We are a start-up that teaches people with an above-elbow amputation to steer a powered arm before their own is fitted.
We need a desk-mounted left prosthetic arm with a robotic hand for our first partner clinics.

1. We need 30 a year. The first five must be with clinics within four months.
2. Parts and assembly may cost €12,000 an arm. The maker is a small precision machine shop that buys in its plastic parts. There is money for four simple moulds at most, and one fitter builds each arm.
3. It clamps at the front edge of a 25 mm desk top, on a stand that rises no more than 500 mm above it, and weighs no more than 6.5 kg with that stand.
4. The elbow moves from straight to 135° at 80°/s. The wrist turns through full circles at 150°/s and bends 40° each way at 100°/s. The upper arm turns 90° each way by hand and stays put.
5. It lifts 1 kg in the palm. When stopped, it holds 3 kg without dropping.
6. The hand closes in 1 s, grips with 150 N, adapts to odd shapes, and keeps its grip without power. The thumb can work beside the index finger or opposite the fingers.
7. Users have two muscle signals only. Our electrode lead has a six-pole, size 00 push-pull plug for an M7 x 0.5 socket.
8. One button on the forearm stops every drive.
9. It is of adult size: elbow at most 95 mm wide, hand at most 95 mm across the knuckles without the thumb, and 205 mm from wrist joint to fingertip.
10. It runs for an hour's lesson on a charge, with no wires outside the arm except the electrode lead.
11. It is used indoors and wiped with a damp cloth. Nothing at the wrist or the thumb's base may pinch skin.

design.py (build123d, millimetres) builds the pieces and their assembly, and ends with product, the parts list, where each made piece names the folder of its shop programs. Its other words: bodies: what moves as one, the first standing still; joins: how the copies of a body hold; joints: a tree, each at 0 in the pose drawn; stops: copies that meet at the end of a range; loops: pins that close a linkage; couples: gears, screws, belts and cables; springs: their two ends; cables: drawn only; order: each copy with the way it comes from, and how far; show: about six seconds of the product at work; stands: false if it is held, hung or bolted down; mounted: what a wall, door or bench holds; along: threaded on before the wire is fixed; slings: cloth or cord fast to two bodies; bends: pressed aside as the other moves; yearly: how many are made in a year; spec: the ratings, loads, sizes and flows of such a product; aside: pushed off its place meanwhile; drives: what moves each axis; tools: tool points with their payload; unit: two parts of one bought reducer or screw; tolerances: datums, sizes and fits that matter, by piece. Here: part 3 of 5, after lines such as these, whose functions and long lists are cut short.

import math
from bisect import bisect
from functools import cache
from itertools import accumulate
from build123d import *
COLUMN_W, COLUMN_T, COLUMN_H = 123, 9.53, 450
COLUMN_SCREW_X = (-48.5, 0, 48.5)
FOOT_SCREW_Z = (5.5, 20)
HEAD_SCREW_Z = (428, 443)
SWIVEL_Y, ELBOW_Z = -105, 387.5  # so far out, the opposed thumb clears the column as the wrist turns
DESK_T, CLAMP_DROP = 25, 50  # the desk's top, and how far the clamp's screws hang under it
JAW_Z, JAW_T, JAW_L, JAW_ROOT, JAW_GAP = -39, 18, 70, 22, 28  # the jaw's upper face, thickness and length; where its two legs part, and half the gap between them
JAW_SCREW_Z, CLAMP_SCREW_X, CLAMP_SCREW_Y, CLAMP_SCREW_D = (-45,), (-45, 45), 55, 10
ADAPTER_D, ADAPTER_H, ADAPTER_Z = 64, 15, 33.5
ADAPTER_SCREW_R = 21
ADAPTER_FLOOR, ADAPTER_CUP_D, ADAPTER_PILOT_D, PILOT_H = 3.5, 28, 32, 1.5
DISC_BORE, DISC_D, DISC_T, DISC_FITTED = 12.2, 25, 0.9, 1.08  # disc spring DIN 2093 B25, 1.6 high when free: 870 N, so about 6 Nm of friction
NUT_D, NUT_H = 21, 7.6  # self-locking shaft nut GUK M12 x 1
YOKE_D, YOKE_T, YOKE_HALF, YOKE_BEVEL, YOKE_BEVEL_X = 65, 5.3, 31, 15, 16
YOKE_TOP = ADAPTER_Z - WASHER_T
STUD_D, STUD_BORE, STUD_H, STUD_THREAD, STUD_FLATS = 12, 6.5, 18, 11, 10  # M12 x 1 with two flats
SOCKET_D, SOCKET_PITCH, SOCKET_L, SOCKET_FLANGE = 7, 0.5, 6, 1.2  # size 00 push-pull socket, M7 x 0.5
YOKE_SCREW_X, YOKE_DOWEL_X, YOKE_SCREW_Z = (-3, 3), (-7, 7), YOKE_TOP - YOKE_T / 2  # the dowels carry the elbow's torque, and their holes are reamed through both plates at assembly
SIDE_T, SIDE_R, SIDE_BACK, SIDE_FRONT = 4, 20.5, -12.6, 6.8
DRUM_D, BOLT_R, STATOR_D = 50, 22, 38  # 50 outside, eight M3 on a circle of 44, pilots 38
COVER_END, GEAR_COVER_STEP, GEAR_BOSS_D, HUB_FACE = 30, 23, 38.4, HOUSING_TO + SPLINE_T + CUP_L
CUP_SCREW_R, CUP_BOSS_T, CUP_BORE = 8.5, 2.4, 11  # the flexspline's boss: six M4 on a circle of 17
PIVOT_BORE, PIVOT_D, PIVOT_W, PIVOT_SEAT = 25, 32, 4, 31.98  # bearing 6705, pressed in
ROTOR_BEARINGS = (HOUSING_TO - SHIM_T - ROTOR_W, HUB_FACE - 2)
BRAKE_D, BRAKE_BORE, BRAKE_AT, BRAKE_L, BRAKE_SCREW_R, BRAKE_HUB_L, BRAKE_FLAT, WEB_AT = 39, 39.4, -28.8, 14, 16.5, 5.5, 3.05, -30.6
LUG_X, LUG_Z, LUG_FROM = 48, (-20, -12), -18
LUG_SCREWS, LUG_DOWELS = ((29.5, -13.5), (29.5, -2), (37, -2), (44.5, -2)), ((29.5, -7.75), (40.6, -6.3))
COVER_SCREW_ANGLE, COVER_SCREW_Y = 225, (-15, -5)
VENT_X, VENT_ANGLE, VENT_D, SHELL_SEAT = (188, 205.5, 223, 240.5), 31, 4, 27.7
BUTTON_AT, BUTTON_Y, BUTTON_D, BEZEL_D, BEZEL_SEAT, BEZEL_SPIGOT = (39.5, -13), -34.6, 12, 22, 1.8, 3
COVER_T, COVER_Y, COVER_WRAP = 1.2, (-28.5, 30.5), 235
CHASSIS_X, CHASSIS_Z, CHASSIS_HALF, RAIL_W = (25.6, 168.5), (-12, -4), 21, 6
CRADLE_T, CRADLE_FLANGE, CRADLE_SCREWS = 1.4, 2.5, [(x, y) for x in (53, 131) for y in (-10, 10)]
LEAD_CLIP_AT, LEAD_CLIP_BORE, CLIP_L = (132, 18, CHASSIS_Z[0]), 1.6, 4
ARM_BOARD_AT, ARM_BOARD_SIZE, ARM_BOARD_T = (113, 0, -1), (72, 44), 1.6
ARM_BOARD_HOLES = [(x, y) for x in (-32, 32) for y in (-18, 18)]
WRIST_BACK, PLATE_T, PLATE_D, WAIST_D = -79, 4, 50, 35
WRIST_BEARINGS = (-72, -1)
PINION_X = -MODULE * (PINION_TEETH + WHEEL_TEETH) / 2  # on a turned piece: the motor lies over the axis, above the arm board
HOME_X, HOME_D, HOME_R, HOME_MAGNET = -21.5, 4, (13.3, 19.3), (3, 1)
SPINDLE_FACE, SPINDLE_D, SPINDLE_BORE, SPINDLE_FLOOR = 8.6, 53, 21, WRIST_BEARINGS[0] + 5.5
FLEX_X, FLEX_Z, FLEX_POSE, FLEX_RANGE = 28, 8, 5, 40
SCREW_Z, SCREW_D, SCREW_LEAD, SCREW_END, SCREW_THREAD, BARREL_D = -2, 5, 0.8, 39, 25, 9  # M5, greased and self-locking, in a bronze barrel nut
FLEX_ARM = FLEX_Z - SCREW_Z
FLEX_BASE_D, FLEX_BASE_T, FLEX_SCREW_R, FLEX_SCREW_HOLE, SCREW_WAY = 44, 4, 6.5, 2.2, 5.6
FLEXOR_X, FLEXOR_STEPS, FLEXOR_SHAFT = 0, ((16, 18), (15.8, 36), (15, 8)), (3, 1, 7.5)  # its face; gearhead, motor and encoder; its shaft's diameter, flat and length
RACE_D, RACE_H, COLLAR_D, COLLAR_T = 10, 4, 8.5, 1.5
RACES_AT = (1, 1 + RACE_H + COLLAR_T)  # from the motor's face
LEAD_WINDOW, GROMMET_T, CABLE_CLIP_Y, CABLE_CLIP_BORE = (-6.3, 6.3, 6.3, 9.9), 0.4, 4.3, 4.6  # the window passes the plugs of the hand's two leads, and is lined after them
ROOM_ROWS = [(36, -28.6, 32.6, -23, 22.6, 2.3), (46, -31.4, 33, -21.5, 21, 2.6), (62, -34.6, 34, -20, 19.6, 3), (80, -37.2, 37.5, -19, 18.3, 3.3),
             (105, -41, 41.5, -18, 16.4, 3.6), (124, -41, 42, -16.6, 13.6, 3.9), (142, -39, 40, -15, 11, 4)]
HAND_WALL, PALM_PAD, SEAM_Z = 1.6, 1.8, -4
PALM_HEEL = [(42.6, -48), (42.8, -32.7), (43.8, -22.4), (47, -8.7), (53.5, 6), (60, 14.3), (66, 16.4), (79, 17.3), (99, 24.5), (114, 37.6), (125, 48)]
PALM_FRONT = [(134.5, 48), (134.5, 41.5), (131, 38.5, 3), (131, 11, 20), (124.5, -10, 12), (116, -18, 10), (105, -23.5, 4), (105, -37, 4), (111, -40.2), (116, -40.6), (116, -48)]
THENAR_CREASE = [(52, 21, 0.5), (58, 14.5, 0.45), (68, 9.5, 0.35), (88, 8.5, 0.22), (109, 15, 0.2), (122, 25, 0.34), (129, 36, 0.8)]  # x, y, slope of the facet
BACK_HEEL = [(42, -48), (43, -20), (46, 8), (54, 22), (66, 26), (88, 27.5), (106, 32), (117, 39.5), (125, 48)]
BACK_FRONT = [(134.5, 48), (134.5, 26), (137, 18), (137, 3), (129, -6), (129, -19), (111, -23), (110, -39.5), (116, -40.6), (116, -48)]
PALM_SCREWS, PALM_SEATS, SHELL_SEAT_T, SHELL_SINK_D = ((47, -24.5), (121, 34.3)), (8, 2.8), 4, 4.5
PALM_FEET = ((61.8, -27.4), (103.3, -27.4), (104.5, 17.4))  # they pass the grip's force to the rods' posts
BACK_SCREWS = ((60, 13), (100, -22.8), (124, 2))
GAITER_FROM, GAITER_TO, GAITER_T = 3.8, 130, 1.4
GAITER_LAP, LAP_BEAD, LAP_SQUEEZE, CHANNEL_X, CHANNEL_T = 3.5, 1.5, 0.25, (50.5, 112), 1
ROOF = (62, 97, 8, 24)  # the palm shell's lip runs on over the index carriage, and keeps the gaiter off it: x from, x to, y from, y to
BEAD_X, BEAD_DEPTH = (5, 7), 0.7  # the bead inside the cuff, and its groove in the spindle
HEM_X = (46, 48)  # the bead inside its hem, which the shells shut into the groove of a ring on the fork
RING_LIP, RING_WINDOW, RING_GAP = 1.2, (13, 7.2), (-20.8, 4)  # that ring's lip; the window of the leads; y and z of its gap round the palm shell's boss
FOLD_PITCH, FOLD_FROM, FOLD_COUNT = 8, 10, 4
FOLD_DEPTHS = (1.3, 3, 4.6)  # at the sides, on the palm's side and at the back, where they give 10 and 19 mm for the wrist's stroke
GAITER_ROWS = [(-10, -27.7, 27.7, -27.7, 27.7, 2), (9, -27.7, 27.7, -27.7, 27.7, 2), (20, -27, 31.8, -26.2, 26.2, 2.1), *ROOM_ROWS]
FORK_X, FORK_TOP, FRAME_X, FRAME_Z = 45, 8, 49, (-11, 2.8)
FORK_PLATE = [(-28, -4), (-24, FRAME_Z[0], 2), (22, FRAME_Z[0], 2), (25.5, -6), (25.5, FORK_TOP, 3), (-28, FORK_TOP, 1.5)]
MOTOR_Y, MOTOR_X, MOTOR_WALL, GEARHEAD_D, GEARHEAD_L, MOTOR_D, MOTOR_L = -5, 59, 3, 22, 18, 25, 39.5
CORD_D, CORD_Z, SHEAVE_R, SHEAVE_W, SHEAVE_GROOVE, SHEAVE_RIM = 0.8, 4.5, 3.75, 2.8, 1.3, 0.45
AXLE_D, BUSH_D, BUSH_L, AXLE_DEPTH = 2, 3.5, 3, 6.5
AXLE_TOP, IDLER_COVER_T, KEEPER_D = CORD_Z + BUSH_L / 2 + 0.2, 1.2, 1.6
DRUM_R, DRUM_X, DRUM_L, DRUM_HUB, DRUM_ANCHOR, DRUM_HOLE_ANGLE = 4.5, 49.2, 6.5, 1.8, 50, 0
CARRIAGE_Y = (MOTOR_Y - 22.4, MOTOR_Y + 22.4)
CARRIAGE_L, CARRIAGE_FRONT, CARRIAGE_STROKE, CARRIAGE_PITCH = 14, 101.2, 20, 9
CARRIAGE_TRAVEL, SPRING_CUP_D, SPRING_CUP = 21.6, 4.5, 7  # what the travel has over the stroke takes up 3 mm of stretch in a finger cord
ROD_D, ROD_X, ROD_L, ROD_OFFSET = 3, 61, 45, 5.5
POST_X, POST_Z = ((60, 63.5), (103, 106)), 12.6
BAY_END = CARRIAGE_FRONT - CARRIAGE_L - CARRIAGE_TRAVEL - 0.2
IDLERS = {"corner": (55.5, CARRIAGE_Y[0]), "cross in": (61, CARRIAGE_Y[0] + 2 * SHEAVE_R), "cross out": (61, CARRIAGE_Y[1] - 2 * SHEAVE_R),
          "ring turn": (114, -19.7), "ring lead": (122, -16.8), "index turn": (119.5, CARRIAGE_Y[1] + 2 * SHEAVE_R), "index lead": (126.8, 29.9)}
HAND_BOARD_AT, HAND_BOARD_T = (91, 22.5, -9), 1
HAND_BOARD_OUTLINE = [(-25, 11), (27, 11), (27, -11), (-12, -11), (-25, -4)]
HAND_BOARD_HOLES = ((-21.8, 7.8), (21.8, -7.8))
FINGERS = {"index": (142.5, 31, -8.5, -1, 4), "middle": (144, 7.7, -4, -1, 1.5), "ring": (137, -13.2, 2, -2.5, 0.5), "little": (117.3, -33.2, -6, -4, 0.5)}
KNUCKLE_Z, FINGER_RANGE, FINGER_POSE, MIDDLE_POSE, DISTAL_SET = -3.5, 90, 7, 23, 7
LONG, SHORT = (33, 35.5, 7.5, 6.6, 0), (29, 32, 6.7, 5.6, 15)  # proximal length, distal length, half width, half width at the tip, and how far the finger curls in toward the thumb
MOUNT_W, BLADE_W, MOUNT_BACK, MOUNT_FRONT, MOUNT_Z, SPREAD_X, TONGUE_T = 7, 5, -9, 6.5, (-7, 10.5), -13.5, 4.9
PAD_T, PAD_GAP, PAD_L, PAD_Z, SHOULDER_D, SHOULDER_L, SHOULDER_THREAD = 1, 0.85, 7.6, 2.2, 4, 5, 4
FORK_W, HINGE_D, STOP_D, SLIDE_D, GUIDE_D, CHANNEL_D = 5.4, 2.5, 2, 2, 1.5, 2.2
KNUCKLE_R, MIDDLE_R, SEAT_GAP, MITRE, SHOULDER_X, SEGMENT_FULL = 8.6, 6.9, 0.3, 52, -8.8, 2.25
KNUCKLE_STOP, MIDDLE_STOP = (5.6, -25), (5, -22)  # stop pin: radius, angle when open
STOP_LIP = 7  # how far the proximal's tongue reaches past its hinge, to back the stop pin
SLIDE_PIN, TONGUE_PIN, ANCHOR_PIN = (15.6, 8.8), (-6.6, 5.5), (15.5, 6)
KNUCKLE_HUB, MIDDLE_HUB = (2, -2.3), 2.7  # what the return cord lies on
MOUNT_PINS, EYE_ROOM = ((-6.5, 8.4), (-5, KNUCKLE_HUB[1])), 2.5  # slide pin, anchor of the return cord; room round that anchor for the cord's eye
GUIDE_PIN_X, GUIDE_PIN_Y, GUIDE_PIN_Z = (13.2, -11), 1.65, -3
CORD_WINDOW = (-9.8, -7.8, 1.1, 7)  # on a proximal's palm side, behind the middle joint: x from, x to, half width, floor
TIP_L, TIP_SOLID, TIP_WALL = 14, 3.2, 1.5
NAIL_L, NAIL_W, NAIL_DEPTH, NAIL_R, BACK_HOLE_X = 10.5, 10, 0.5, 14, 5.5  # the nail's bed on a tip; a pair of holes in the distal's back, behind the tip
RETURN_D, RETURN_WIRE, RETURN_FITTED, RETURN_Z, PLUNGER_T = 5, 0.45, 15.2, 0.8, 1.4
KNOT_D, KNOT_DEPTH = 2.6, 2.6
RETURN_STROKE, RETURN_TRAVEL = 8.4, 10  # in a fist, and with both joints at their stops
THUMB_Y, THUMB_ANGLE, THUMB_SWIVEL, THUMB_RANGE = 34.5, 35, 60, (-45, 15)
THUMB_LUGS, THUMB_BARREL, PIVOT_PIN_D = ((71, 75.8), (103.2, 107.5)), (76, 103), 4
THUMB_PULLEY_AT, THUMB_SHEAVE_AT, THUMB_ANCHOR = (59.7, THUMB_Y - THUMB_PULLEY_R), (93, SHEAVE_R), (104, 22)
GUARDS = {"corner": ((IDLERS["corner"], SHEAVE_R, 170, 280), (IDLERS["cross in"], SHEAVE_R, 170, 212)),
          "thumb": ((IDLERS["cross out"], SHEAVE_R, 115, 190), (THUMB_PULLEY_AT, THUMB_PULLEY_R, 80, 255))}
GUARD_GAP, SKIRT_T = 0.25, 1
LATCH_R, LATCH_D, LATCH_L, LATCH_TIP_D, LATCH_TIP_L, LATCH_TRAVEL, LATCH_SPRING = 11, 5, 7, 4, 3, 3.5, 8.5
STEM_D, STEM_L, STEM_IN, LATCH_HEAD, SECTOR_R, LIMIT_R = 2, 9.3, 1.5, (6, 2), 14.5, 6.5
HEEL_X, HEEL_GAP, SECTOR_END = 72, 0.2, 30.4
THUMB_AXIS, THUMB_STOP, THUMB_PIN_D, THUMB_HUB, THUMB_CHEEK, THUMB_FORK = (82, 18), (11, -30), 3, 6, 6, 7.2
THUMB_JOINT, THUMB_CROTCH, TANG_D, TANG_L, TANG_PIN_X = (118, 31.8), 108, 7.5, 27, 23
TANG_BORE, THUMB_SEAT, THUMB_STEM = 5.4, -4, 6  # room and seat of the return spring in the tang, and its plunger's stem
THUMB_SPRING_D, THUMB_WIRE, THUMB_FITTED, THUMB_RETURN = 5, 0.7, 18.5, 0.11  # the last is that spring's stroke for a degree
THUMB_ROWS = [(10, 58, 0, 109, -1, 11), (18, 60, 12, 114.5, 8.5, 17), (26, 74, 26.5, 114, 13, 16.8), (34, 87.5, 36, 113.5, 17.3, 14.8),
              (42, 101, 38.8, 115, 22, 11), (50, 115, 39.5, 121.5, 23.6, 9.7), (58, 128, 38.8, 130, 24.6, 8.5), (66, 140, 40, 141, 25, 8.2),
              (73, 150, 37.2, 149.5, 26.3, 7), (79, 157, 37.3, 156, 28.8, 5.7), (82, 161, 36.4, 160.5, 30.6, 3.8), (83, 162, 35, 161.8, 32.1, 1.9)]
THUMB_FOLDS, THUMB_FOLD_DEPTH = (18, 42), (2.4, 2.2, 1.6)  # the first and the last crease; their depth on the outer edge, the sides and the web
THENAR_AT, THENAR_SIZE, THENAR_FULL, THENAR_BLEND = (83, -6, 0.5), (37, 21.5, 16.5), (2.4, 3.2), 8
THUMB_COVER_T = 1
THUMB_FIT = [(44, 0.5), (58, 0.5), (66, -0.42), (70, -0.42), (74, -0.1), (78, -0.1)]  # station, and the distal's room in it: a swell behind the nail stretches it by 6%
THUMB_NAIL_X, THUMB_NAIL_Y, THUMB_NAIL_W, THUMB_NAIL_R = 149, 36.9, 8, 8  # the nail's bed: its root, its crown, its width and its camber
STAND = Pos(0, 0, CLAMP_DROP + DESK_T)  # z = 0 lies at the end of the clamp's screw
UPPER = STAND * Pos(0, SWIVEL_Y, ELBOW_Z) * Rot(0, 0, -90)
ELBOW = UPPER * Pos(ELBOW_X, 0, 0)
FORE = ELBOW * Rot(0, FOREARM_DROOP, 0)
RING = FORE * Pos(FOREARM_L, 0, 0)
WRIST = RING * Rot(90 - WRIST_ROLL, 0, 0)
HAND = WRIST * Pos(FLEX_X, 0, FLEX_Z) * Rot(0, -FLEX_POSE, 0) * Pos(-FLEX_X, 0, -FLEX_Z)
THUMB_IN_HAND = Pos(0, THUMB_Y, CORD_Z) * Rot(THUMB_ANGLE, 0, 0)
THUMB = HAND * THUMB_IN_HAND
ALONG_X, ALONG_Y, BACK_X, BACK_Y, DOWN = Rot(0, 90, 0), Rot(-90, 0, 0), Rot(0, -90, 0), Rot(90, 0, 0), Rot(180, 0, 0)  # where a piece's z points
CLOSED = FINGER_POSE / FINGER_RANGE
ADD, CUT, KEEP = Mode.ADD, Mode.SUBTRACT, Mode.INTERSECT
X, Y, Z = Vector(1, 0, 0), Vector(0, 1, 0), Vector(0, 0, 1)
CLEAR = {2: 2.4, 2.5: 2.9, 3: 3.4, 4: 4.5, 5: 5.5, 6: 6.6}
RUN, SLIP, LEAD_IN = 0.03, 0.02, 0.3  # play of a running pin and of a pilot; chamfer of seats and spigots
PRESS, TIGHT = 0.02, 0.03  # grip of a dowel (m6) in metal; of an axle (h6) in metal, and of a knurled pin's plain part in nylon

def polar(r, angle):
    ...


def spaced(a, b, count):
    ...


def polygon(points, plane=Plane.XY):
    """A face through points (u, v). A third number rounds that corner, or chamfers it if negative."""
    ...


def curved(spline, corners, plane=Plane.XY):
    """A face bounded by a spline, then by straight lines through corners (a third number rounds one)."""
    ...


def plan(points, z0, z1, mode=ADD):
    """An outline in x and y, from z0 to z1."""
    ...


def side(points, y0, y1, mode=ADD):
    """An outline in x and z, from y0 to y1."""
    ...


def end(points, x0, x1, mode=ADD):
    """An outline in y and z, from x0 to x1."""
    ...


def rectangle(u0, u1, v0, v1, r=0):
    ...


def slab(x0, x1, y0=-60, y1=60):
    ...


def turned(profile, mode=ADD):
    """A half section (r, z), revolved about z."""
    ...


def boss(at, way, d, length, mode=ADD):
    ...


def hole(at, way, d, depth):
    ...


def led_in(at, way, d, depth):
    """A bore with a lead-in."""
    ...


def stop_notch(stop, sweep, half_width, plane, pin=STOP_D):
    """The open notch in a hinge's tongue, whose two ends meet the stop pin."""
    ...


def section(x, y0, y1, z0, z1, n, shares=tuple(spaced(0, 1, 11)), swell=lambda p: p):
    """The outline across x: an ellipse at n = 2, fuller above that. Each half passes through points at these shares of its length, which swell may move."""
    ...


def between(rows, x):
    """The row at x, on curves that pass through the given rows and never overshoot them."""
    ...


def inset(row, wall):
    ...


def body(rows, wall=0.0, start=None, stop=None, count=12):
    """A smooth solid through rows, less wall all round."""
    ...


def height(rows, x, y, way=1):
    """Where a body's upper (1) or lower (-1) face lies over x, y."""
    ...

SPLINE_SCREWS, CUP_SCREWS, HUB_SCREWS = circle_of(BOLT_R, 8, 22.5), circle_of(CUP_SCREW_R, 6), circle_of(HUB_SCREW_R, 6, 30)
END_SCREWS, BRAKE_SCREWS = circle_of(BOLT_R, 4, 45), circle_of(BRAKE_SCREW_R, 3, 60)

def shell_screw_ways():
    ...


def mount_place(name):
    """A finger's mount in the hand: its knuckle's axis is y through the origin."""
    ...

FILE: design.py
def cord_guard(name):
    """A plate under the heads of two pulleys' pins, whose skirts stand on the frame."""
    rims = [(at, pitch_r + SHEAVE_RIM + GUARD_GAP, a0, a1) for at, pitch_r, a0, a1 in GUARDS[name]]
    (a, near), (b, far) = ((Vector(at), r + SKIRT_T) for at, r, *_ in rims)
    lean, top = math.degrees(math.asin((far - near) / (b - a).length)), AXLE_TOP + IDLER_COVER_T
    flanks = [(b - a).normalized().rotate(Axis.Z, way * (90 + lean)) for way in (1, -1)]
    plan([tuple(p)[:2] for p in (a + flanks[0] * near, a + flanks[1] * near, b + flanks[1] * far, b + flanks[0] * far)], AXLE_TOP, top)
    for at, r, a0, a1 in rims:
        boss((*at, AXLE_TOP), Z, 2 * (r + SKIRT_T), IDLER_COVER_T)
        add(Pos(*at) * Rot(0, 0, a0) * Solid.revolve(polygon(rectangle(r, r + SKIRT_T, FRAME_Z[1], AXLE_TOP), Plane.XZ), a1 - a0, Axis.Z))
        hole((*at, AXLE_TOP), Z, AXLE_D - TIGHT, IDLER_COVER_T)
    for y in CARRIAGE_Y:  # room of the rods' posts and springs
        plan(rectangle(POST_X[0][0] - 0.3, POST_X[1][0], y - 3.3, y + 3.3), FRAME_Z[1], top, CUT)
    plan(rectangle(BAY_END, CARRIAGE_FRONT, -50, 50), FRAME_Z[1], top, CUT)  # way of the carriages


@cache
def make_corner_guard():
    with BuildPart() as part:
        cord_guard("corner")
        add(body(ROOM_ROWS, 0.15, 46, 70, 4), mode=KEEP)
    return part.part


@cache
def make_thumb_guard():
    with BuildPart() as part:
        cord_guard("thumb")
    return part.part


@cache
def make_carriage():
    """The origin lies between its two sheaves, in the cord's plane."""
    half, ear = CARRIAGE_L / 2, 3.1
    top = ROD_OFFSET + ear
    with BuildPart() as part:
        right = [(ear, -top, ear), (ear, -2.7, 1.7), (5.6, -2.7, 0), (6.2, -2, 0), (6.2, 2, 0), (5.6, 2.7, 0), (ear, 2.7, 1.7), (ear, top, ear)]
        end(right + [(-y, z, r) for y, z, r in right[::-1]], -half, half)
        end(rectangle(-5.2, 5.2, -1.7, 1.7, 1.7), -half, half, CUT)
        for z in (-ROD_OFFSET, ROD_OFFSET):
            hole((-half, 0, z), X, ROD_D + RUN, CARRIAGE_L)
            hole((-half, 0, z), X, SPRING_CUP_D, SPRING_CUP)
        for x in (-CARRIAGE_PITCH / 2, CARRIAGE_PITCH / 2):
            hole((x, 0, -top), Z, AXLE_D - TIGHT, 2 * top)
    return part.part


def coil(outer, wire, length):
    with BuildPart() as part:
        turned(rectangle(outer / 2 - wire, outer / 2, 0, length))
    return part.part


CARRIAGE_X = CARRIAGE_FRONT - CARRIAGE_L / 2 - CLOSED * CARRIAGE_STROKE
CARRIAGE_SPRING = (4.3, 0.35, CARRIAGE_X - CARRIAGE_L / 2 + SPRING_CUP - POST_X[0][1])  # outside, wire, fitted length
RETURN_SPRING = (RETURN_D, RETURN_WIRE, RETURN_FITTED)
THUMB_SPRING = (THUMB_SPRING_D, THUMB_WIRE, THUMB_FITTED)
THUMB_LATCH_SPRING = (3, 0.35, LATCH_SPRING)


@cache
def make_carriage_spring():
    return coil(*CARRIAGE_SPRING)


@cache
def make_return_spring():
    return coil(*RETURN_SPRING)


@cache
def make_thumb_spring():
    return coil(*THUMB_SPRING)


@cache
def make_latch_spring():
    return coil(*THUMB_LATCH_SPRING)


@cache
def make_hand_board():
    with BuildPart() as part:
        plan(HAND_BOARD_OUTLINE, 0, HAND_BOARD_T)
        for x, y in HAND_BOARD_HOLES:
            hole((x, y, 0), Z, 2.2, HAND_BOARD_T)
    return part.part


# ================================================================ fingers (x along the segment from its hinge, z to the palm's side)
def stop_pin_at(stop, turn=0):
    return polar(stop[0], stop[1] - turn)


@cache
def make_finger_mount():
    """A blade in the proximal's slot, and behind it a wider tongue for the spread screw."""
    half, wide, (z0, z1), (eye_x, eye_z) = BLADE_W / 2, MOUNT_W / 2, MOUNT_Z, MOUNT_PINS[1]
    with BuildPart() as part:
        side([(MOUNT_BACK, z0), (MOUNT_FRONT, z0, 3), (MOUNT_FRONT, -3), (5, 0), (5, z1, 3), (MOUNT_BACK, z1, 1)], -half, half)
        stop_notch(KNUCKLE_STOP, FINGER_RANGE, half, Plane.XZ)
        plan([(MOUNT_BACK, -wide), (MOUNT_BACK, wide), (SPREAD_X - wide, wide, wide), (SPREAD_X - wide, -wide, wide)], z0, z0 + TONGUE_T)
        plan(rectangle(MOUNT_BACK, 8, -1.3, 1.3), CORD_Z - KNUCKLE_Z - 1.7, z1, CUT)  # way of the closing cord
        plan([(-7.5, -1.3, 1.25), (8, -1.3), (8, 1.3), (-7.5, 1.3, 1.25)], z0, KNUCKLE_HUB[1], CUT)  # way of the return cord
        plan(rectangle(eye_x - EYE_ROOM, eye_x + EYE_ROOM, -1.3, 1.3, 1.25), z0, eye_z + EYE_ROOM, CUT)  # room for its eye
        plan([(KNUCKLE_HUB[0], -1.3, 1.25), (8, -1.3), (8, 1.3), (KNUCKLE_HUB[0], 1.3, 1.25)], z0, 4, CUT)
        hole((0, -half, 0), Y, HINGE_D + RUN, BLADE_W)
        for x, z in MOUNT_PINS:
            hole((x, -half, z), Y, SLIDE_D - PRESS, BLADE_W)
        hole((SPREAD_X, 0, z0), Z, SHOULDER_D + RUN, TONGUE_T)
    return part.part


@cache
def make_spread_pad():
    with BuildPart() as part:
        plan(rectangle(-PAD_L / 2, PAD_L / 2, -BLADE_W / 2, BLADE_W / 2, 0.5), 0, PAD_T)
    return part.part


def middle_joint(size, share=1):
    """Where a proximal has its tongue's hinge. The curl toward the thumb begins at the front guide pins."""
    return Pos(size[0] + GUIDE_PIN_X[1], 0) * Rot(0, 0, share * size[-1]) * Pos(-GUIDE_PIN_X[1], 0)


def guide_pins(size):
    return [(x, y) for x in (GUIDE_PIN_X[0], size[0] + GUIDE_PIN_X[1]) for y in (-GUIDE_PIN_Y, GUIDE_PIN_Y)]


def fork_slot(floor):
    """The narrow slot between a fork's cheeks, as far as its floor (x, z)."""
    side([(-10, floor[0][1]), *floor, (-10, floor[-1][1])], -FORK_W / 2, FORK_W / 2, CUT)

@cache
def tongue_cuts():
    """What shapes a proximal's front end about the middle joint: the seats beside its tongue, the pins' holes, and the ways of the cords."""
    tongue, seat, (x0, x1, wide, floor) = BLADE_W / 2, MIDDLE_R + SEAT_GAP, CORD_WINDOW
    mitre = FINGER_RANGE + DISTAL_SET + MITRE + 2
    with BuildPart() as part:
        side([(STOP_LIP, -9), (12, -9), (12, 13), (-5, 13), (4.4, 4), (STOP_LIP, -3)], -10, 10)
        for way in (-1, 1):
            boss((0, way * tongue, 0), Y * way, 2 * seat, 10 - tongue)
            side([(-3, -9), (8, -9), (8, 13), (SHOULDER_X, 13), (SHOULDER_X, SHOULDER_X * math.tan(math.radians(mitre)), 1.5), polar(seat - 1, mitre)], *sorted((way * tongue, way * 10)))
        side([(x0, 3.5), (MIDDLE_HUB, 3.5), (MIDDLE_HUB, -MIDDLE_HUB, MIDDLE_HUB), (-5, -MIDDLE_HUB), (-5, -9), (8, -9), (8, 12), (x0, 12)], -0.6, 0.6)
        plan(rectangle(x0, x1, -wide, wide, 0.6), floor, 12)
        for (x, z), d in ((TONGUE_PIN, STOP_D - TIGHT), ((0, 0), HINGE_D + RUN)):
            boss((x, -10, z), Y, d, 20)
    return part.part


def proximal(size):
    (length, _, half, *_), n, joint = size, SEGMENT_FULL, middle_joint(size)
    kink = length + GUIDE_PIN_X[1]
    rows = [(-KNUCKLE_R - 1, 0.4 - half, half - 0.4, -6.4, 8.4, n), (7, -half, half, -6.6, 9.1, n), (SLIDE_PIN[0], -half, half, -6.6, 10.9, n),
            (length - 3, 0.3 - half, half - 0.3, -6.2, 8.4, n), (length + STOP_LIP + 1, 0.4 - half, half - 0.4, -6.2, 7.8, n)]
    add(Solid.make_loft([middle_joint(size, min(max((x - kink + 4) / 8, 0), 1)) * Pos(-length, 0) * section(*between(rows, x)) for x in spaced(rows[0][0], rows[-1][0], 9)]))
    side([(-KNUCKLE_R, -KNUCKLE_R, KNUCKLE_R), (2 * length, -KNUCKLE_R), (2 * length, 12), (12, 12), (0, KNUCKLE_R + 0.5), (-KNUCKLE_R, KNUCKLE_R, KNUCKLE_R - 0.3)], -15, 15, KEEP)
    fork_slot([(8.6, -9), (8.6, -6.5), (11.3, -3), (11.4, 13)])
    add(joint * tongue_cuts(), mode=CUT)
    stop_notch(MIDDLE_STOP, FINGER_RANGE, BLADE_W, Plane(joint * Plane.XZ.location))
    side([(10, 4.6), (kink + 2, 3.5), (kink + 2, 6.3), (SLIDE_PIN[0] + 1, 9), (10, 9)], -0.9, 0.9, CUT)  # way of the closing cord
    hole((7, 0, -3.8), X, CHANNEL_D, kink - 6)  # way of the return cord
    hole((kink, 0, -3.8), (joint.position - X * kink), CHANNEL_D, 8)
    for (x, z), d in (((0, 0), HINGE_D - TIGHT), (stop_pin_at(KNUCKLE_STOP), STOP_D - TIGHT), (SLIDE_PIN, SLIDE_D - TIGHT)):
        hole((x, -10, z), Y, d, 20)
    for x, y in guide_pins(size):
        hole((x, y, -8), Z, GUIDE_D - 0.05, 21)


def distal_rows(_, length, half, tip, __):
    """Round at the tip, about the return spring."""
    w, n, rim = half - 0.3, SEGMENT_FULL, tip + 0.4
    return [(-MIDDLE_R - 1, -w, w, -6.2, 7.8, n), (7, -w, w, -6.2, 7.8, n), (ANCHOR_PIN[0], 0.1 - w, w - 0.1, 0.8 - w, 8.2, n),
            (length - TIP_L, -rim, rim, RETURN_Z - rim + 0.5, RETURN_Z + rim + 0.5, 2.1), (length - 7, -tip, tip, RETURN_Z - tip, RETURN_Z + tip, 2)]


def spring_seat(length):
    """Where the return spring stands in a segment of this length."""
    return length - TIP_SOLID - 0.3 - PLUNGER_T - CLOSED * RETURN_STROKE - RETURN_FITTED


def spigot_rows(size):
    rows, length = distal_rows(*size), size[1]
    return [inset(between(rows, length - TIP_L), TIP_WALL), inset((length - TIP_SOLID, *rows[-1][1:]), TIP_WALL + 0.5)]


def distal(size):
    length = size[1]
    add(body(distal_rows(*size), stop=length - TIP_L, count=5))
    add(body(spigot_rows(size), count=2))
    with BuildSketch(Plane.XZ) as outline:
        Circle(MIDDLE_R)
        add(polygon([(0, 0), (0, -9), (length, -9), (length, 11), polar(14, MITRE)]))
    extrude(outline.sketch, 10, both=True, mode=KEEP)
    fork_slot([(7.4, -9), (8.4, -4), (9, 0), (11.6, 11)])
    plan(rectangle(9, ANCHOR_PIN[0] + 3, -1.8, 1.8, 1.5), 4.2, 12, CUT)  # room for the cord's knot
    hole((spring_seat(length), 0, RETURN_Z), X, RETURN_D + 0.4, length)
    hole((6, 0, RETURN_Z - 0.6), X, 2.6, 12)
    for y in (-GUIDE_PIN_Y, GUIDE_PIN_Y):
        hole((length - TIP_L - BACK_HOLE_X, y, RETURN_Z), -Z, GUIDE_D, 10)
    for (x, z), d in (((0, 0), HINGE_D - TIGHT), (stop_pin_at(MIDDLE_STOP, DISTAL_SET), STOP_D - TIGHT), (ANCHOR_PIN, STOP_D - TIGHT)):
        hole((x, -10, z), Y, d, 20)


@cache
def tip_bodies(size):
    """A fingertip's outside, and the socket for its spigot."""
    rows, length = distal_rows(*size), size[1]
    _, y0, y1, z0, z1, n = rows[-1]
    mid, half = (z0 + z1) / 2, (z1 - z0) / 2
    dome = [(length - 7 + 7 * math.sin(t), y0 * math.cos(t), y1 * math.cos(t), mid - half * math.cos(t), mid + half * math.cos(t), n) for t in spaced(0, 1.42, 7)]
    outside = Solid.make_loft([section(*row) for row in [between(rows, length - TIP_L + step) for step in spaced(0, 5.25, 4)] + dome])
    root = length - NAIL_L
    bed = Solid.make_cylinder(NAIL_R, 2 * NAIL_L, Plane((root - 2, 0, height(rows, root, 0, -1) + NAIL_DEPTH + NAIL_R - 0.1), z_dir=(1, 0, 0.06)))
    nail = Solid.extrude(polygon(rectangle(root, length + 5, -NAIL_W / 2, NAIL_W / 2, 3.5)), -Z * 10) - bed
    return outside - nail, body(spigot_rows(size), -0.03, length - TIP_L - 1, length - TIP_SOLID, 2)


def fingertip(size):
    outside, socket = tip_bodies(size)
    add(outside)
    add(socket, mode=CUT)


@cache
def make_proximal():
    with BuildPart() as part:
        proximal(LONG)
    return part.part


@cache
def make_little_proximal():
    with BuildPart() as part:
        proximal(SHORT)
    return part.part


@cache
def make_distal():
    with BuildPart() as part:
        distal(LONG)
    return part.part


@cache
def make_little_distal():
    with BuildPart() as part:
        distal(SHORT)
    return part.part


@cache
def make_fingertip():
    with BuildPart() as part:
        fingertip(LONG)
    return part.part


@cache
def make_little_fingertip():
    with BuildPart() as part:
        fingertip(SHORT)
    return part.part


def plunger(spring_d, wire, length=3):
    """The return cord's knot lies in its recess; its stem guides the spring."""
    stem, head = spring_d / 2 - wire - 0.15, spring_d / 2 + 0.05
    turned([(0.5, -length), (stem, -length, -LEAD_IN), (stem, 0), (head, 0), (head, PLUNGER_T), (0.5, PLUNGER_T)])
    hole((0, 0, PLUNGER_T), -Z, KNOT_D, KNOT_DEPTH)


@cache
def make_plunger():
    with BuildPart() as part:
        plunger(RETURN_D, RETURN_WIRE)
    return part.part


@cache
def make_thumb_plunger():
    with BuildPart() as part:
        plunger(THUMB_SPRING_D, THUMB_WIRE, THUMB_STEM)
    return part.part


# ================================================================ thumb (x along the hand, y outward)
THUMB_TIP = Pos(*THUMB_JOINT)  # the distal segment on the proximal's shoulder


def thumb_stop_pin():
    x, y = polar(THUMB_STOP[0], THUMB_STOP[1] + THUMB_RANGE[1])
    return THUMB_AXIS[0] + x, THUMB_AXIS[1] + y


@cache
def make_thumb_mount():
    """Its horn is the stop of the open thumb; the return cord lies on the hub behind it."""
    half, (x, y), (x0, x1), slot = MOUNT_W / 2, THUMB_AXIS, THUMB_BARREL, BUSH_L / 2 + 0.2
    sheave_x, hub = THUMB_SHEAVE_AT[0], y + THUMB_HUB
    with BuildPart() as part:
        plan([(x0, 0), (x1, 0), (x1, half), (sheave_x + 5.5, half, 1.7), (sheave_x + 2.5, 10, 2), (x + 11.5, y + 6.5), (x + 8.8, y + 10.2, 1.5), (x + 5, y + 9.3, 2), (x + 1.5, hub, 2),
              (x0, hub, THUMB_HUB)], -half, half)
        boss((x0, 0, 0), X, MOUNT_W, x1 - x0)
        stop_notch(THUMB_STOP, THUMB_RANGE[1] - THUMB_RANGE[0], half, Plane((x, y, 0)), THUMB_PIN_D)
        side(rectangle(sheave_x - 5.2, sheave_x + 5.2, -slot, slot, slot - 0.01), -half, 10.5, CUT)  # room of the sheave
        plan(rectangle(x, x + 15, hub, hub + 6), -1.3, 1.3, CUT)  # way of the return cord
        hole((x0, 0, 0), X, PIVOT_PIN_D + RUN, x1 - x0)
        hole((x, y, -half), Z, THUMB_PIN_D + RUN, MOUNT_W)
        hole((*THUMB_SHEAVE_AT, -half), Z, AXLE_D - TIGHT, MOUNT_W)
        hole((x0, LATCH_R, 0), X, LATCH_D, THUMB_LUGS[0][1] + LATCH_L + LATCH_TRAVEL - x0)
        hole((x - 3.6, y - 0.6, -half), Z, 1.2, MOUNT_W)  # the return cord is tied here
    return part.part


@cache
def make_thumb_latch():
    """Its tip stands in one of three holes of the frame's sector, and its spring inside it."""
    stem, tip, outside, floor = (STEM_D - PRESS) / 2, (LATCH_TIP_D - RUN) / 2, LATCH_D / 2 - RUN, LATCH_L + LATCH_TRAVEL - LATCH_SPRING
    with BuildPart() as part:
        turned([(stem, -LATCH_TIP_L), (tip, -LATCH_TIP_L, -LEAD_IN), (tip, 0), (outside, 0), (outside, LATCH_L), (1.6, LATCH_L), (1.6, floor), (stem, floor)])
    return part.part


@cache
def make_latch_button():
    r, (head, high) = STEM_D / 2, LATCH_HEAD
    with BuildPart() as part:
        turned([(0, -STEM_L - high), (head / 2, -STEM_L - high, -0.6), (head / 2, -STEM_L), (r, -STEM_L), (r, STEM_IN, -0.2), (0, STEM_IN)])
    return part.part


@cache
def make_thumb_proximal():
    """A fork on the mount, with a heel on one cheek, and a hollow tang that holds the return spring."""
    (x, y), (jx, jy), (ax, ay), fork = THUMB_AXIS, THUMB_JOINT, THUMB_ANCHOR, THUMB_FORK / 2
    low, high, sole = jy - 4.8, jy + 3.9, math.sqrt(SECTOR_R ** 2 - fork ** 2) + HEEL_GAP
    with BuildPart() as part:
        plan([(HEEL_X, sole, 0.5), (x - 4.6, sole, 4), (x + 12.5, y - 7.4, 4), (ax + 2.8, ay - 0.8, 2.5), (ax + 3.6, low, 3.3), (jx, low), (jx, high), (jx - 12, high, 20), (HEEL_X, y + 0.2, 2)],
             -THUMB_CHEEK, THUMB_CHEEK)
        plan(rectangle(HEEL_X, x - 4.6, 0, jy), -THUMB_CHEEK, 0, CUT)
        boss((jx, jy, 0), X, TANG_D, TANG_L)
        side(rectangle(HEEL_X, THUMB_CROTCH, -fork, fork), 0, 2 * jy, CUT)
        hole((jx + THUMB_SEAT, jy, 0), X, TANG_BORE, TANG_L - THUMB_SEAT)
        hole((x, jy, 0), X, CHANNEL_D, jx + THUMB_SEAT - x)  # way of the return cord
        for at, d in ((THUMB_AXIS, THUMB_PIN_D), (thumb_stop_pin(), THUMB_PIN_D), (THUMB_ANCHOR, STOP_D), ((jx + TANG_PIN_X, jy), STOP_D)):
            hole((*at, -THUMB_CHEEK), Z, d - PRESS, 2 * THUMB_CHEEK)
    return part.part


@cache
def make_thumb_distal():
    """A sleeve over the tang."""
    with BuildPart() as part:
        add(Solid.make_loft([THUMB_TIP.inverse() * thumb_section(s, THUMB_COVER_T + between(THUMB_FIT, s)[1]) for s in range(44, 79, 2)]))
        plan(rectangle(-20, 0, -15, 15), -15, 15, CUT)
        led_in((0, 0, 0), X, TANG_D + RUN, TANG_L + 1)
        hole((TANG_PIN_X, 0, -10), Z, STOP_D, 20)
    return part.part


# ================================================================ shells and gaiters of the hand
SKIN_ROWS = [(x, y0 - HAND_WALL, y1 + HAND_WALL, z0 - HAND_WALL, z1 + HAND_WALL + PALM_PAD, n) for x, y0, y1, z0, z1, n in ROOM_ROWS]


def inside_heel(heel, by, way):
    """All that lies so far inside a shell's rear edge, on its side of the seam."""
    return Solid.extrude(curved([(x + by, y - by) for x, y in heel], [(150, 48 - by), (150, -48 - by)], Plane.XY.offset(SEAM_Z)), Z * 40 * way)


@cache
def room(wall):
    """The inside of the hand, less wall all round."""
    return body(ROOM_ROWS, wall, 35, 143, 9)


def gaiter_channel(heel, way):
    """The lip and web that a shell has inside its edge round the thumb."""
    slot, floor = GAITER_T - LAP_SQUEEZE, GAITER_LAP + 0.3
    band = inside_heel(heel, -1, way)
    if way > 0:
        band += slab(*ROOF) & inside_heel(heel, -20, way)
    band = (band - inside_heel(heel, floor + CHANNEL_T, way)) & slab(*CHANNEL_X, -10)
    return (band & room(-HAND_WALL / 2)) - room(slot + CHANNEL_T) - (slab(40, 140) - inside_heel(heel, floor, way) - room(slot))


def hand_shell(heel, front, z0, z1, screws, way, feet=()):
    """The part of the hand's skin inside an outline, with the gaiter's channel, and a boss for each screw, down to its seat."""
    add(body(SKIN_ROWS, count=9))
    add(room(0), mode=CUT)
    for x, y in feet:
        add(Solid.make_cylinder(1.5, 30, Plane((x, y, POST_Z + 0.2))) & body(SKIN_ROWS, 1.2, x - 8, x + 8, 3))
    extrude(curved(heel, front, Plane.XY.offset(z0)), z1 - z0, dir=Z, mode=KEEP)
    add(gaiter_channel(heel, way))
    groove = inside_heel(heel, GAITER_LAP - LAP_BEAD - 0.1, way) - inside_heel(heel, GAITER_LAP + 0.2, way)
    add((groove & slab(CHANNEL_X[0] + 1, GAITER_TO) & room(-BEAD_DEPTH - 0.05)) - room(0.5), mode=CUT)
    for (x, y), seat in screws:
        boss((x, y, seat), Z * way, 5.6, SHELL_SEAT_T)
        add(Solid.make_cylinder(3.3, 30, Plane((x, y, seat + way * (SHELL_SEAT_T - 0.8)), z_dir=Z * way)) & body(SKIN_ROWS, 0.6, x - 8, x + 8, 3))
        hole((x, y, seat), Z * way, CLEAR[2], 30)
        hole((x, y, seat + way * SHELL_SEAT_T), Z * way, SHELL_SINK_D, 30)


@cache
def make_palm_shell():
    with BuildPart() as part:
        hand_shell(PALM_HEEL, PALM_FRONT, SEAM_Z + 0.1, 40, list(zip(PALM_SCREWS, PALM_SEATS)), 1, PALM_FEET)
        # The facet that falls from the crease of the palm to the thumb's gaiter
        wedges = []
        for x, y, slope in (between(THENAR_CREASE, x) for x in spaced(THENAR_CREASE[0][0], THENAR_CREASE[-1][0], 11)):
            z = height(SKIN_ROWS, x, y)
            wedges.append(polygon([(y - 3, z + 3 * slope), (y + 24, z - 24 * slope), (y + 24, z + 12), (y - 3, z + 12)], Plane.YZ.offset(x)))
        loft(wedges, mode=CUT)
    return part.part


@cache
def make_back_shell():
    with BuildPart() as part:
        hand_shell(BACK_HEEL, BACK_FRONT, -40, SEAM_Z - 0.1, [(p, FRAME_Z[0]) for p in BACK_SCREWS], -1)
    return part.part


def thenar(p, wall):
    """Moves a point of the hand's skin out onto the ball of the thumb, which fades out at the edges of the two shells."""
    (length, high, wide), (along, full) = (size - wall for size in THENAR_SIZE), THENAR_FULL
    spoke = p - (THUMB_IN_HAND * Pos(p.X, *THENAR_AT[1:])).position
    _, out, aside = spoke.rotate(Axis.X, -THUMB_ANGLE)
    reach = max(1 - abs((p.X - THENAR_AT[0]) / length) ** along, 0) ** (1 / along) / (abs(out / high) ** full + abs(aside / wide) ** full) ** (1 / full)
    edge = between((PALM_HEEL if p.Z > SEAM_Z else BACK_HEEL)[2:], min(max(p.X, 47), 124))[1]
    fade = min(max((p.Y - edge - 1) / THENAR_BLEND, 0), 1)
    return p + spoke * fade ** 2 * (3 - 2 * fade) * ((1 + reach ** 5) ** 0.2 - 1)


def gaiter_section(x, wall):
    """Each fold is an arch from crease to crease; it is narrower inside, which keeps the wall on its flanks."""
    folds, shares = FOLD_FROM + FOLD_PITCH * FOLD_COUNT, [t ** 1.5 for t in spaced(0, 1, 17)]
    off_crest = abs(math.remainder(x - FOLD_FROM, FOLD_PITCH)) * (FOLD_FROM < x < folds)
    share = min(off_crest / (FOLD_PITCH / 2 - wall / 2), 1) ** 2
    flank, palm, back = (share * depth for depth in FOLD_DEPTHS)
    _, y0, y1, z0, z1, n = inset(between(GAITER_ROWS, x), wall + 0.03)
    bent = min(max((folds - x) / (folds - FOLD_FROM), 0), 1)
    outline = section(x, y0 + flank, y1 - flank, z0 + back, z1 - palm, n, shares, lambda p: thenar(p, wall))
    return Pos(FLEX_X, 0, FLEX_Z) * Rot(0, FLEX_POSE * bent, 0) * Pos(-FLEX_X, 0, -FLEX_Z) * outline


def gaiter_body(wall, past=0):
    """The wrist's bellows, which goes on as the skin of the hand and the ball of the thumb."""
    creases = [FOLD_FROM + FOLD_PITCH // 2 + k * FOLD_PITCH for k in range(FOLD_COUNT)]
    ends = [-6 - past, *creases, creases[-1] + FOLD_PITCH - 2, GAITER_TO + 4 + past]
    first, *rest = (Solid.make_loft([gaiter_section(x, wall) for x in range(x0, x1 + 1, 2)]) for x0, x1 in zip(ends, ends[1:]))
    return first.fuse(*rest)


def thumb_section(s, wall):
    _, a, b, c, d, half = between(THUMB_ROWS, s)
    first, last = THUMB_FOLDS
    share = math.cos(math.pi * (s - first) / FOLD_PITCH) ** 4 * (first <= s < last + 4) + (s < first)
    edge, flank, web = (share * depth for depth in THUMB_FOLD_DEPTH)
    if s > last - 4:  # the last crease lies only on the web and the sides
        edge, flank = 0, flank / 2
    outer, inner = Vector(a, b), Vector(c, d)
    way, reach, steep = (outer - inner).normalized(), (outer - inner).length / 2, 1 + 0.4 * (s < last)
    row = (0, -reach + wall * steep + web, reach - wall * steep - edge, -half + wall + flank, half - wall - flank, 2.2 if s < last else 2.1)
    quarters = [e.trim(*part) for e in section(*row).edges() for part in ((0, 0.5), (0.5, 1))]
    return Plane((outer + inner) / 2, x_dir=way.cross(Z), z_dir=Z) * Wire(quarters)


@cache
def thumb_body(wall):
    """The gaiter's thumb: a bent bellows that rises from inside the ball, and goes on as a sleeve."""
    stations = [*range(THUMB_ROWS[0][0] + 2 * (not wall), 79, 2), *([80.4] if wall else [80, 81.4, 82.4, THUMB_ROWS[-1][0]])]
    return THUMB_IN_HAND * Solid.make_loft([thumb_section(s, wall) for s in stations])


def thumb_nail():
    """What the nail's bed takes off the gaiter's thumb."""
    axis, length = THUMB_NAIL_Y - THUMB_NAIL_R, 2 * NAIL_L
    outline = polygon(rectangle(THUMB_NAIL_X, THUMB_NAIL_X + length, -THUMB_NAIL_W / 2, THUMB_NAIL_W / 2, 3), Plane.XZ.offset(-axis - 2))
    return THUMB_IN_HAND * (Solid.extrude(outline, Y * 12) - Solid.make_cylinder(THUMB_NAIL_R, length + 2, Plane((THUMB_NAIL_X - 1, axis, 0), z_dir=X)))


@cache
def gaiter_outside():
    """All that the gaiter encloses, from its cuff to its hem and to the beaded lap inside the edges of the two shells."""
    with BuildPart() as part:
        add(gaiter_body(0))
        for heel, way in ((PALM_HEEL, 1), (BACK_HEEL, -1)):
            add(room(-BEAD_DEPTH) & inside_heel(heel, GAITER_LAP - LAP_BEAD, way) & slab(CHANNEL_X[0] + 1.2, GAITER_TO))
        for heel, way in ((PALM_HEEL, 1), (BACK_HEEL, -1)):
            add(inside_heel(heel, GAITER_LAP, way) & slab(FRAME_X - 0.1, 150), mode=CUT)
        add(HAND.inverse() * WRIST * Solid.make_cylinder(40, 20, Plane(X * GAITER_FROM, z_dir=-X)), mode=CUT)
        for at, seat in zip(PALM_SCREWS, PALM_SEATS):  # room of the palm shell's bosses
            hole((*at, seat), Z, 7, 20)
        add(thumb_body(0))
        add(thumb_nail(), mode=CUT)
    return part.part


def hem_bead(x0, x1, depth):
    """A band round the hand, so deep inside the gaiter's wall."""
    return body(GAITER_ROWS, GAITER_T / 2, x0, x1, 2) - body(GAITER_ROWS, GAITER_T + depth, x0 - 1, x1 + 1, 3)


@cache
def gaiter_inside():
    """The room inside the gaiter, less the beads that snap into the grooves of spindle and ring."""
    r, (x0, x1) = SPINDLE_D / 2, BEAD_X
    bead = Solid.revolve(polygon([(x0 + 0.1, r - BEAD_DEPTH), (x1 - 0.1, r - BEAD_DEPTH), (x1 - 0.1, r + 0.4), (x0 + 0.1, r + 0.4)]), 360, Axis.X)
    return gaiter_body(GAITER_T, 2).cut(HAND.inverse() * WRIST * bead, hem_bead(HEM_X[0] + 0.1, HEM_X[1] - 0.1, BEAD_DEPTH)).fuse(thumb_body(THUMB_COVER_T))


@cache
def make_gaiter_ring():
    """It backs the gaiter's hem all round the fork's plate, and its lips on that plate's face take the gaiter's pull."""
    (wide, high), lip = RING_WINDOW, FRAME_X + 1
    with BuildPart() as part:
        add(body(GAITER_ROWS, GAITER_T + 0.05, FORK_X, FRAME_X, 3))
        add(hem_bead(*HEM_X, BEAD_DEPTH + 0.05), mode=CUT)
        extrude(Face(polygon(FORK_PLATE, Plane.YZ.offset(FORK_X)).outer_wire().offset_2d(0.1)), FRAME_X - FORK_X, dir=X, mode=CUT)
        end(rectangle(RING_GAP[0], 22, FORK_TOP - RING_LIP, FORK_TOP + 2), FRAME_X, lip)
        end(rectangle(MOTOR_Y - 11, MOTOR_Y + 6, FRAME_Z[0] - 2, FRAME_Z[0] + RING_LIP), FRAME_X, lip)
        end(rectangle(CABLE_CLIP_Y - wide / 2, CABLE_CLIP_Y + wide / 2, 0, FORK_TOP + high, 2), FORK_X, lip, CUT)
        end(rectangle(-40, *RING_GAP, 40), FORK_X, lip, CUT)
    return part.part


@cache
def make_wrist_gaiter():
    """One skin from the grey ring to the thumb's tip."""
    with BuildPart() as part:
        add(gaiter_outside())
        add(gaiter_inside(), mode=CUT)
    return part.part


# ================================================================ standard parts
HEADS = {"ISO4762": {2: (3.8, 2), 2.5: (4.5, 2.5), 3: (5.5, 3), 4: (7, 4)}, "ISO7380": {2.5: (4.7, 1.4), 3: (5.7, 1.65), 5: (9.5, 2.75), 6: (10.5, 3.3)},
         "ISO10642": {2: (4.48, 1.24), 3: (6.72, 1.86)}}
KEYS = {"ISO4762": {2: 1.5, 2.5: 2, 3: 2.5, 4: 3}, "ISO7380": {2.5: 1.5, 3: 2, 5: 3, 6: 4}, "ISO10642": {2: 1.3, 3: 2}}


@cache
def make_screw(name):
    """A socket screw by its name, such as ISO4762 M3x8."""
    kind, size = name.split(" M")
    d, length = map(float, size.split("x"))
    (across_head, high), r = HEADS[kind][d], d / 2
    head = {"ISO4762": [(r, 0), (across_head / 2, 0), (across_head / 2, high, -0.08 * d), (0, high)],
            "ISO7380": [(r, 0), (across_head / 2, 0), (across_head / 2, 0.15 * high), (0.45 * across_head, 0.42 * high), (0.35 * across_head, 0.76 * high), (0.22 * across_head, high), (0, high)],
            "ISO10642": [(r, -high), (across_head / 2, 0), (0, 0)]}[kind]
    with BuildPart() as part:
        turned([(0, -length), (r, -length, -0.12 * d), *head])
        with BuildSketch(Plane.XY.offset(head[-1][1])):
            RegularPolygon(KEYS[kind][d] / 2, 6, major_radius=False)
        extrude(amount=-0.55 * high, mode=CUT)
    return part.part


@cache
def make_pin(name):
    """A dowel, a ground, headed, knurled or coiled spring pin by its name, such as ISO8734 2x6."""
    d, length = map(float, name.split()[1].split("x"))
    with BuildPart() as part:
        top = [(d / 2, length), (d, length), (d, length + d, -0.1 * d), (0, length + d)] if name.startswith("ISO6751") else [(d / 2, length, -0.1 * d), (0, length)]
        turned([(0, 0), (d / 2, 0, -0.1 * d), *top])
    return part.part


@cache
def make_ring(bore, outside, z0, z1):
    """A bearing's ring, a washer or a magnet."""
    with BuildPart() as part:
        turned(rectangle(bore / 2, outside / 2, z0, z1))
    return part.part


@cache
def make_disc_spring():
    dish = DISC_FITTED - DISC_T
    with BuildPart() as part:
        turned([(DISC_BORE / 2, dish), (DISC_D / 2, 0), (DISC_D / 2, DISC_T), (DISC_BORE / 2, DISC_FITTED)])
    return part.part


@cache
def make_hollow_pivot():
    """A hardened drill bush, with a rounded mouth."""
    r = PIVOT_PIN_D / 2
    with BuildPart() as part:
        turned([(0.8, 0), (r, 0, -LEAD_IN), (r, 9), (0.8, 9, 0.6)])
    return part.part


@cache
def make_swivel_nut():
    with BuildPart() as part:
        turned([(STUD_D / 2, 0), (NUT_D / 2, 0, -LEAD_IN), (NUT_D / 2, 5), (9, 5), (9, NUT_H, 1), (STUD_D / 2, NUT_H)])
        with PolarLocations(NUT_D / 2, 4):
            Box(3, 3, 2 * NUT_H, mode=CUT)
    return part.part


@cache
def make_cable_clip(bore):
    """Its pad lies on z = 0; the leads snap in from above, and run along x."""
    half, centre = CLIP_L / 2, 1 + bore / 2
    with BuildPart() as part:
        plan(rectangle(-half, half, -3, 3), 0, 1)
        boss((-half, 0, centre), X, bore + 1.6, CLIP_L)
        hole((-half, 0, centre), X, bore, CLIP_L)
        plan(rectangle(-half, half, -0.5, 0.5), centre, centre + bore, CUT)
    return part.part


@cache
def make_lead_grommet():
    """A strip bent into the yoke's window; its ends meet at one side."""
    (y0, y1, z0, z1), t = LEAD_WINDOW, GROMMET_T
    x0, x1 = SPINDLE_FACE, SPINDLE_FACE + FLEX_BASE_T + 0.5
    with BuildPart() as part:
        end(rectangle(y0, y1, z0, z1, 1.7), x0, x1)
        end(rectangle(y0 + t, y1 - t, z0 + t, z1 - t, 1.7 - t), x0, x1, CUT)
        end(rectangle(y1 - 1, y1, (z0 + z1) / 2 - 0.1, (z0 + z1) / 2 + 0.1), x0, x1, CUT)
    return part.part


@cache
def make_shoulder_screw():
    tip = -SHOULDER_L - SHOULDER_THREAD
    with BuildPart() as part:
        turned([(0, tip), (1.5, tip, -LEAD_IN), (1.5, -SHOULDER_L), (SHOULDER_D / 2, -SHOULDER_L), (SHOULDER_D / 2, 0), (3, 0), (3, 1.8, -LEAD_IN), (0, 1.8)])
        with BuildSketch(Plane.XY.offset(1.8)):
            RegularPolygon(1, 6, major_radius=False)
        extrude(amount=-1.3, mode=CUT)
    return part.part


@cache
def make_electrode_socket():
    r = SOCKET_D / 2
    with BuildPart() as part:
        turned([(0, -SOCKET_L - 4), (2.5, -SOCKET_L - 4), (2.5, -SOCKET_L), (r, -SOCKET_L, -LEAD_IN), (r, 0), (4.5, 0), (4.5, SOCKET_FLANGE, -LEAD_IN), (2.5, SOCKET_FLANGE), (2.5, -3), (0, -3)])
    return part.part


# ================================================================ where the copies stand
DRIVE = FORE * ALONG_Y  # the elbow drive's pieces that belong to the forearm
OUTPUT_HUB = ELBOW * ALONG_Y
YOKE = UPPER * Pos(0, 0, YOKE_TOP)
IDLE_PLATE, SIDE_PLATE = (ELBOW * Pos(0, y, 0) * BACK_Y for y in (-YOKE_HALF, YOKE_HALF + SIDE_T))
BEZEL = FORE * Pos(BUTTON_AT[0], BUTTON_Y, BUTTON_AT[1]) * BACK_Y
ARM_BOARD = FORE * Pos(*ARM_BOARD_AT)
ROTATOR, SPINDLE = RING * ALONG_X, WRIST * ALONG_X
ROTATOR_MOTOR = ROTATOR * Pos(PINION_X, 0, WRIST_BACK - PLATE_T)
FLEXOR = WRIST * Pos(FLEXOR_X, 0, SCREW_Z) * ALONG_X
RACES = [FLEXOR * Pos(0, 0, RACES_AT[0]), FLEXOR * Pos(0, 0, RACES_AT[1] + RACE_H) * DOWN]  # z points to the collar

FLEXOR_NUT = WRIST * Pos(FLEX_X + FLEX_ARM * math.tan(math.radians(FLEX_POSE)), 0, SCREW_Z)
GRIP = HAND * Pos(MOTOR_X, MOTOR_Y, 0) * BACK_X * Rot(0, 0, 180)
DRUM = GRIP * Pos(0, 0, MOTOR_X - DRUM_X - DRUM_L)
HAND_BOARD = HAND * Pos(*HAND_BOARD_AT) * DOWN
CARRIAGES = [HAND * Pos(CARRIAGE_X, y, CORD_Z) for y in CARRIAGE_Y]
RODS = [HAND * Pos(ROD_X, y, CORD_Z + z) * ALONG_X for y in CARRIAGE_Y for z in (-ROD_OFFSET, ROD_OFFSET)]
CARRIAGE_SPRINGS = [rod * Pos(0, 0, POST_X[0][1] - ROD_X) for rod in RODS]
RIDERS = [carriage * Pos(x, 0, 0) for carriage in CARRIAGES for x in (-CARRIAGE_PITCH / 2, CARRIAGE_PITCH / 2)]
THUMB_SHEAVE = THUMB * Pos(*THUMB_SHEAVE_AT)
SHEAVES = [*RIDERS, *(HAND * Pos(x, y, CORD_Z) for x, y in IDLERS.values()), THUMB_SHEAVE]
THUMB_PULLEY = HAND * Pos(*THUMB_PULLEY_AT, CORD_Z)
PULLEYS = [*SHEAVES, THUMB_PULLEY]
DRUM_BEARING = HAND * Pos(FRAME_X, MOTOR_Y, 0) * BACK_X
SIZES = [SHORT if name == "little" else LONG for name in FINGERS]
MOUNTS = [HAND * mount_place(name) for name in FINGERS]
PROXIMALS = [mount * Rot(0, -FINGER_POSE, 0) for mount in MOUNTS]
TONGUES = [place * middle_joint(size) for place, size in zip(PROXIMALS, SIZES)]
DISTALS = [place * Rot(0, -MIDDLE_POSE, 0) for place in TONGUES]
THUMB_DISTAL = THUMB * THUMB_TIP
RETURN_SPRINGS = [place * Pos(spring_seat(size[1]), 0, RETURN_Z) * ALONG_X for place, size in zip(DISTALS, SIZES)] + [THUMB_DISTAL * Pos(THUMB_SEAT, 0) * ALONG_X]
SPRING_LENGTHS = [RETURN_FITTED] * len(FINGERS) + [THUMB_FITTED]
PLUNGERS = [place * Pos(0, 0, length) for place, length in zip(RETURN_SPRINGS, SPRING_LENGTHS)]
SWIVEL_SEAT = UPPER * Pos(0, 0, ADAPTER_Z + ADAPTER_FLOOR)
CABLE_CLIP = HAND * Pos((FORK_X + FRAME_X) / 2, CABLE_CLIP_Y, FORK_TOP)
HOME_SWITCH, HOME_MARK = RING * Pos(HOME_X, 0, 0), WRIST * Pos(HOME_X, SPINDLE_BORE / 2 + 0.7, 0) * ALONG_Y
LATCH = THUMB * Pos(THUMB_LUGS[0][1], LATCH_R, 0) * ALONG_X
CLAMP_JAW = STAND * Pos(0, COLUMN_T, JAW_Z)
CLAMP_SCREWS = [STAND * Pos(x, COLUMN_T + CLAMP_SCREW_Y, -DESK_T) for x in CLAMP_SCREW_X]
PIVOT_BEARINGS = [DRIVE * Pos(0, 0, COVER_END - PIVOT_W), *(ROTATOR * Pos(0, 0, z) for z in WRIST_BEARINGS)]
ROTOR_BEARING, NOSE_BEARING = (DRIVE * Pos(0, 0, z) for z in ROTOR_BEARINGS)


def facing(frame, at, way):
    """A place in a frame whose z points that way."""
    return frame * Plane(at, z_dir=way).location


def crosswise(frame, x, z, length):
    """A pin that lies along y, about the frame's middle."""
    return frame * Pos(x, -length / 2, z) * ALONG_Y


COVER_WAY = Vector(polar(1, COVER_SCREW_ANGLE)[0], 0, polar(1, COVER_SCREW_ANGLE)[1])
# Name: the standard screw, and its places (z points from the tip to the head). All get medium threadlocker; the blackened ones are of class 12.9.
SCREWS = {
    "Foot screw": ("ISO7380 M5x20", [STAND * Pos(x, 0, z) * BACK_Y for x in COLUMN_SCREW_X for z in JAW_SCREW_Z + FOOT_SCREW_Z]),
    "Upper head screw": ("ISO7380 M5x20", [STAND * Pos(x, COLUMN_T, HEAD_SCREW_Z[1]) * ALONG_Y for x in COLUMN_SCREW_X]),
    "Lower head screw": ("ISO7380 M5x16", [STAND * Pos(x, COLUMN_T, HEAD_SCREW_Z[0]) * ALONG_Y for x in COLUMN_SCREW_X]),
    "Adapter screw": ("ISO7380 M6x25", [STAND * Pos(x, SWIVEL_Y, COLUMN_H) for x in (-ADAPTER_SCREW_R, ADAPTER_SCREW_R)]),
    "Yoke screw": ("ISO7380 M3x10", [facing(UPPER, (x, way * (YOKE_HALF + SIDE_T), YOKE_SCREW_Z), Y * way) for way in (-1, 1) for x in YOKE_SCREW_X]),
    "Output hub screw": ("ISO4762 M3x8", [OUTPUT_HUB * Pos(*p, YOKE_HALF + SIDE_T) for p in HUB_SCREWS]),
    "Flexspline screw": ("ISO4762 M4x6", [OUTPUT_HUB * Pos(*p, HUB_FACE - CUP_BOSS_T) * DOWN for p in CUP_SCREWS]),
    "Gear cover screw": ("ISO4762 M3x25", [DRIVE * Pos(*p, GEAR_COVER_STEP) for p in SPLINE_SCREWS]),
    "End cover screw": ("ISO10642 M2x10", [DRIVE * Pos(*p, WEB_AT) * DOWN for p in END_SCREWS]),
    "Brake screw": ("ISO10642 M2x6", [DRIVE * Pos(*p, WEB_AT) * DOWN for p in BRAKE_SCREWS]),
    "Lug screw": ("ISO4762 M4x16", [FORE * Pos(*p, LUG_Z[0]) * DOWN for p in LUG_SCREWS]),
    "Elbow cover screw": ("ISO7380 M2.5x5", [facing(FORE, COVER_WAY * (DRUM_D / 2 + COVER_T) + Y * y, COVER_WAY) for y in COVER_SCREW_Y]),
    "Cradle screw": ("ISO4762 M3x8", [FORE * Pos(*p, CHASSIS_Z[0] - CRADLE_FLANGE) * DOWN for p in CRADLE_SCREWS]),
    "Arm board screw": ("ISO4762 M2.5x8", [ARM_BOARD * Pos(*p, ARM_BOARD_T) for p in ARM_BOARD_HOLES]),
    "Shell screw": ("ISO7380 M2.5x6", [facing(FORE, X * VENT_X[-1] + way * SHELL_SEAT, way) for way in shell_screw_ways()]),
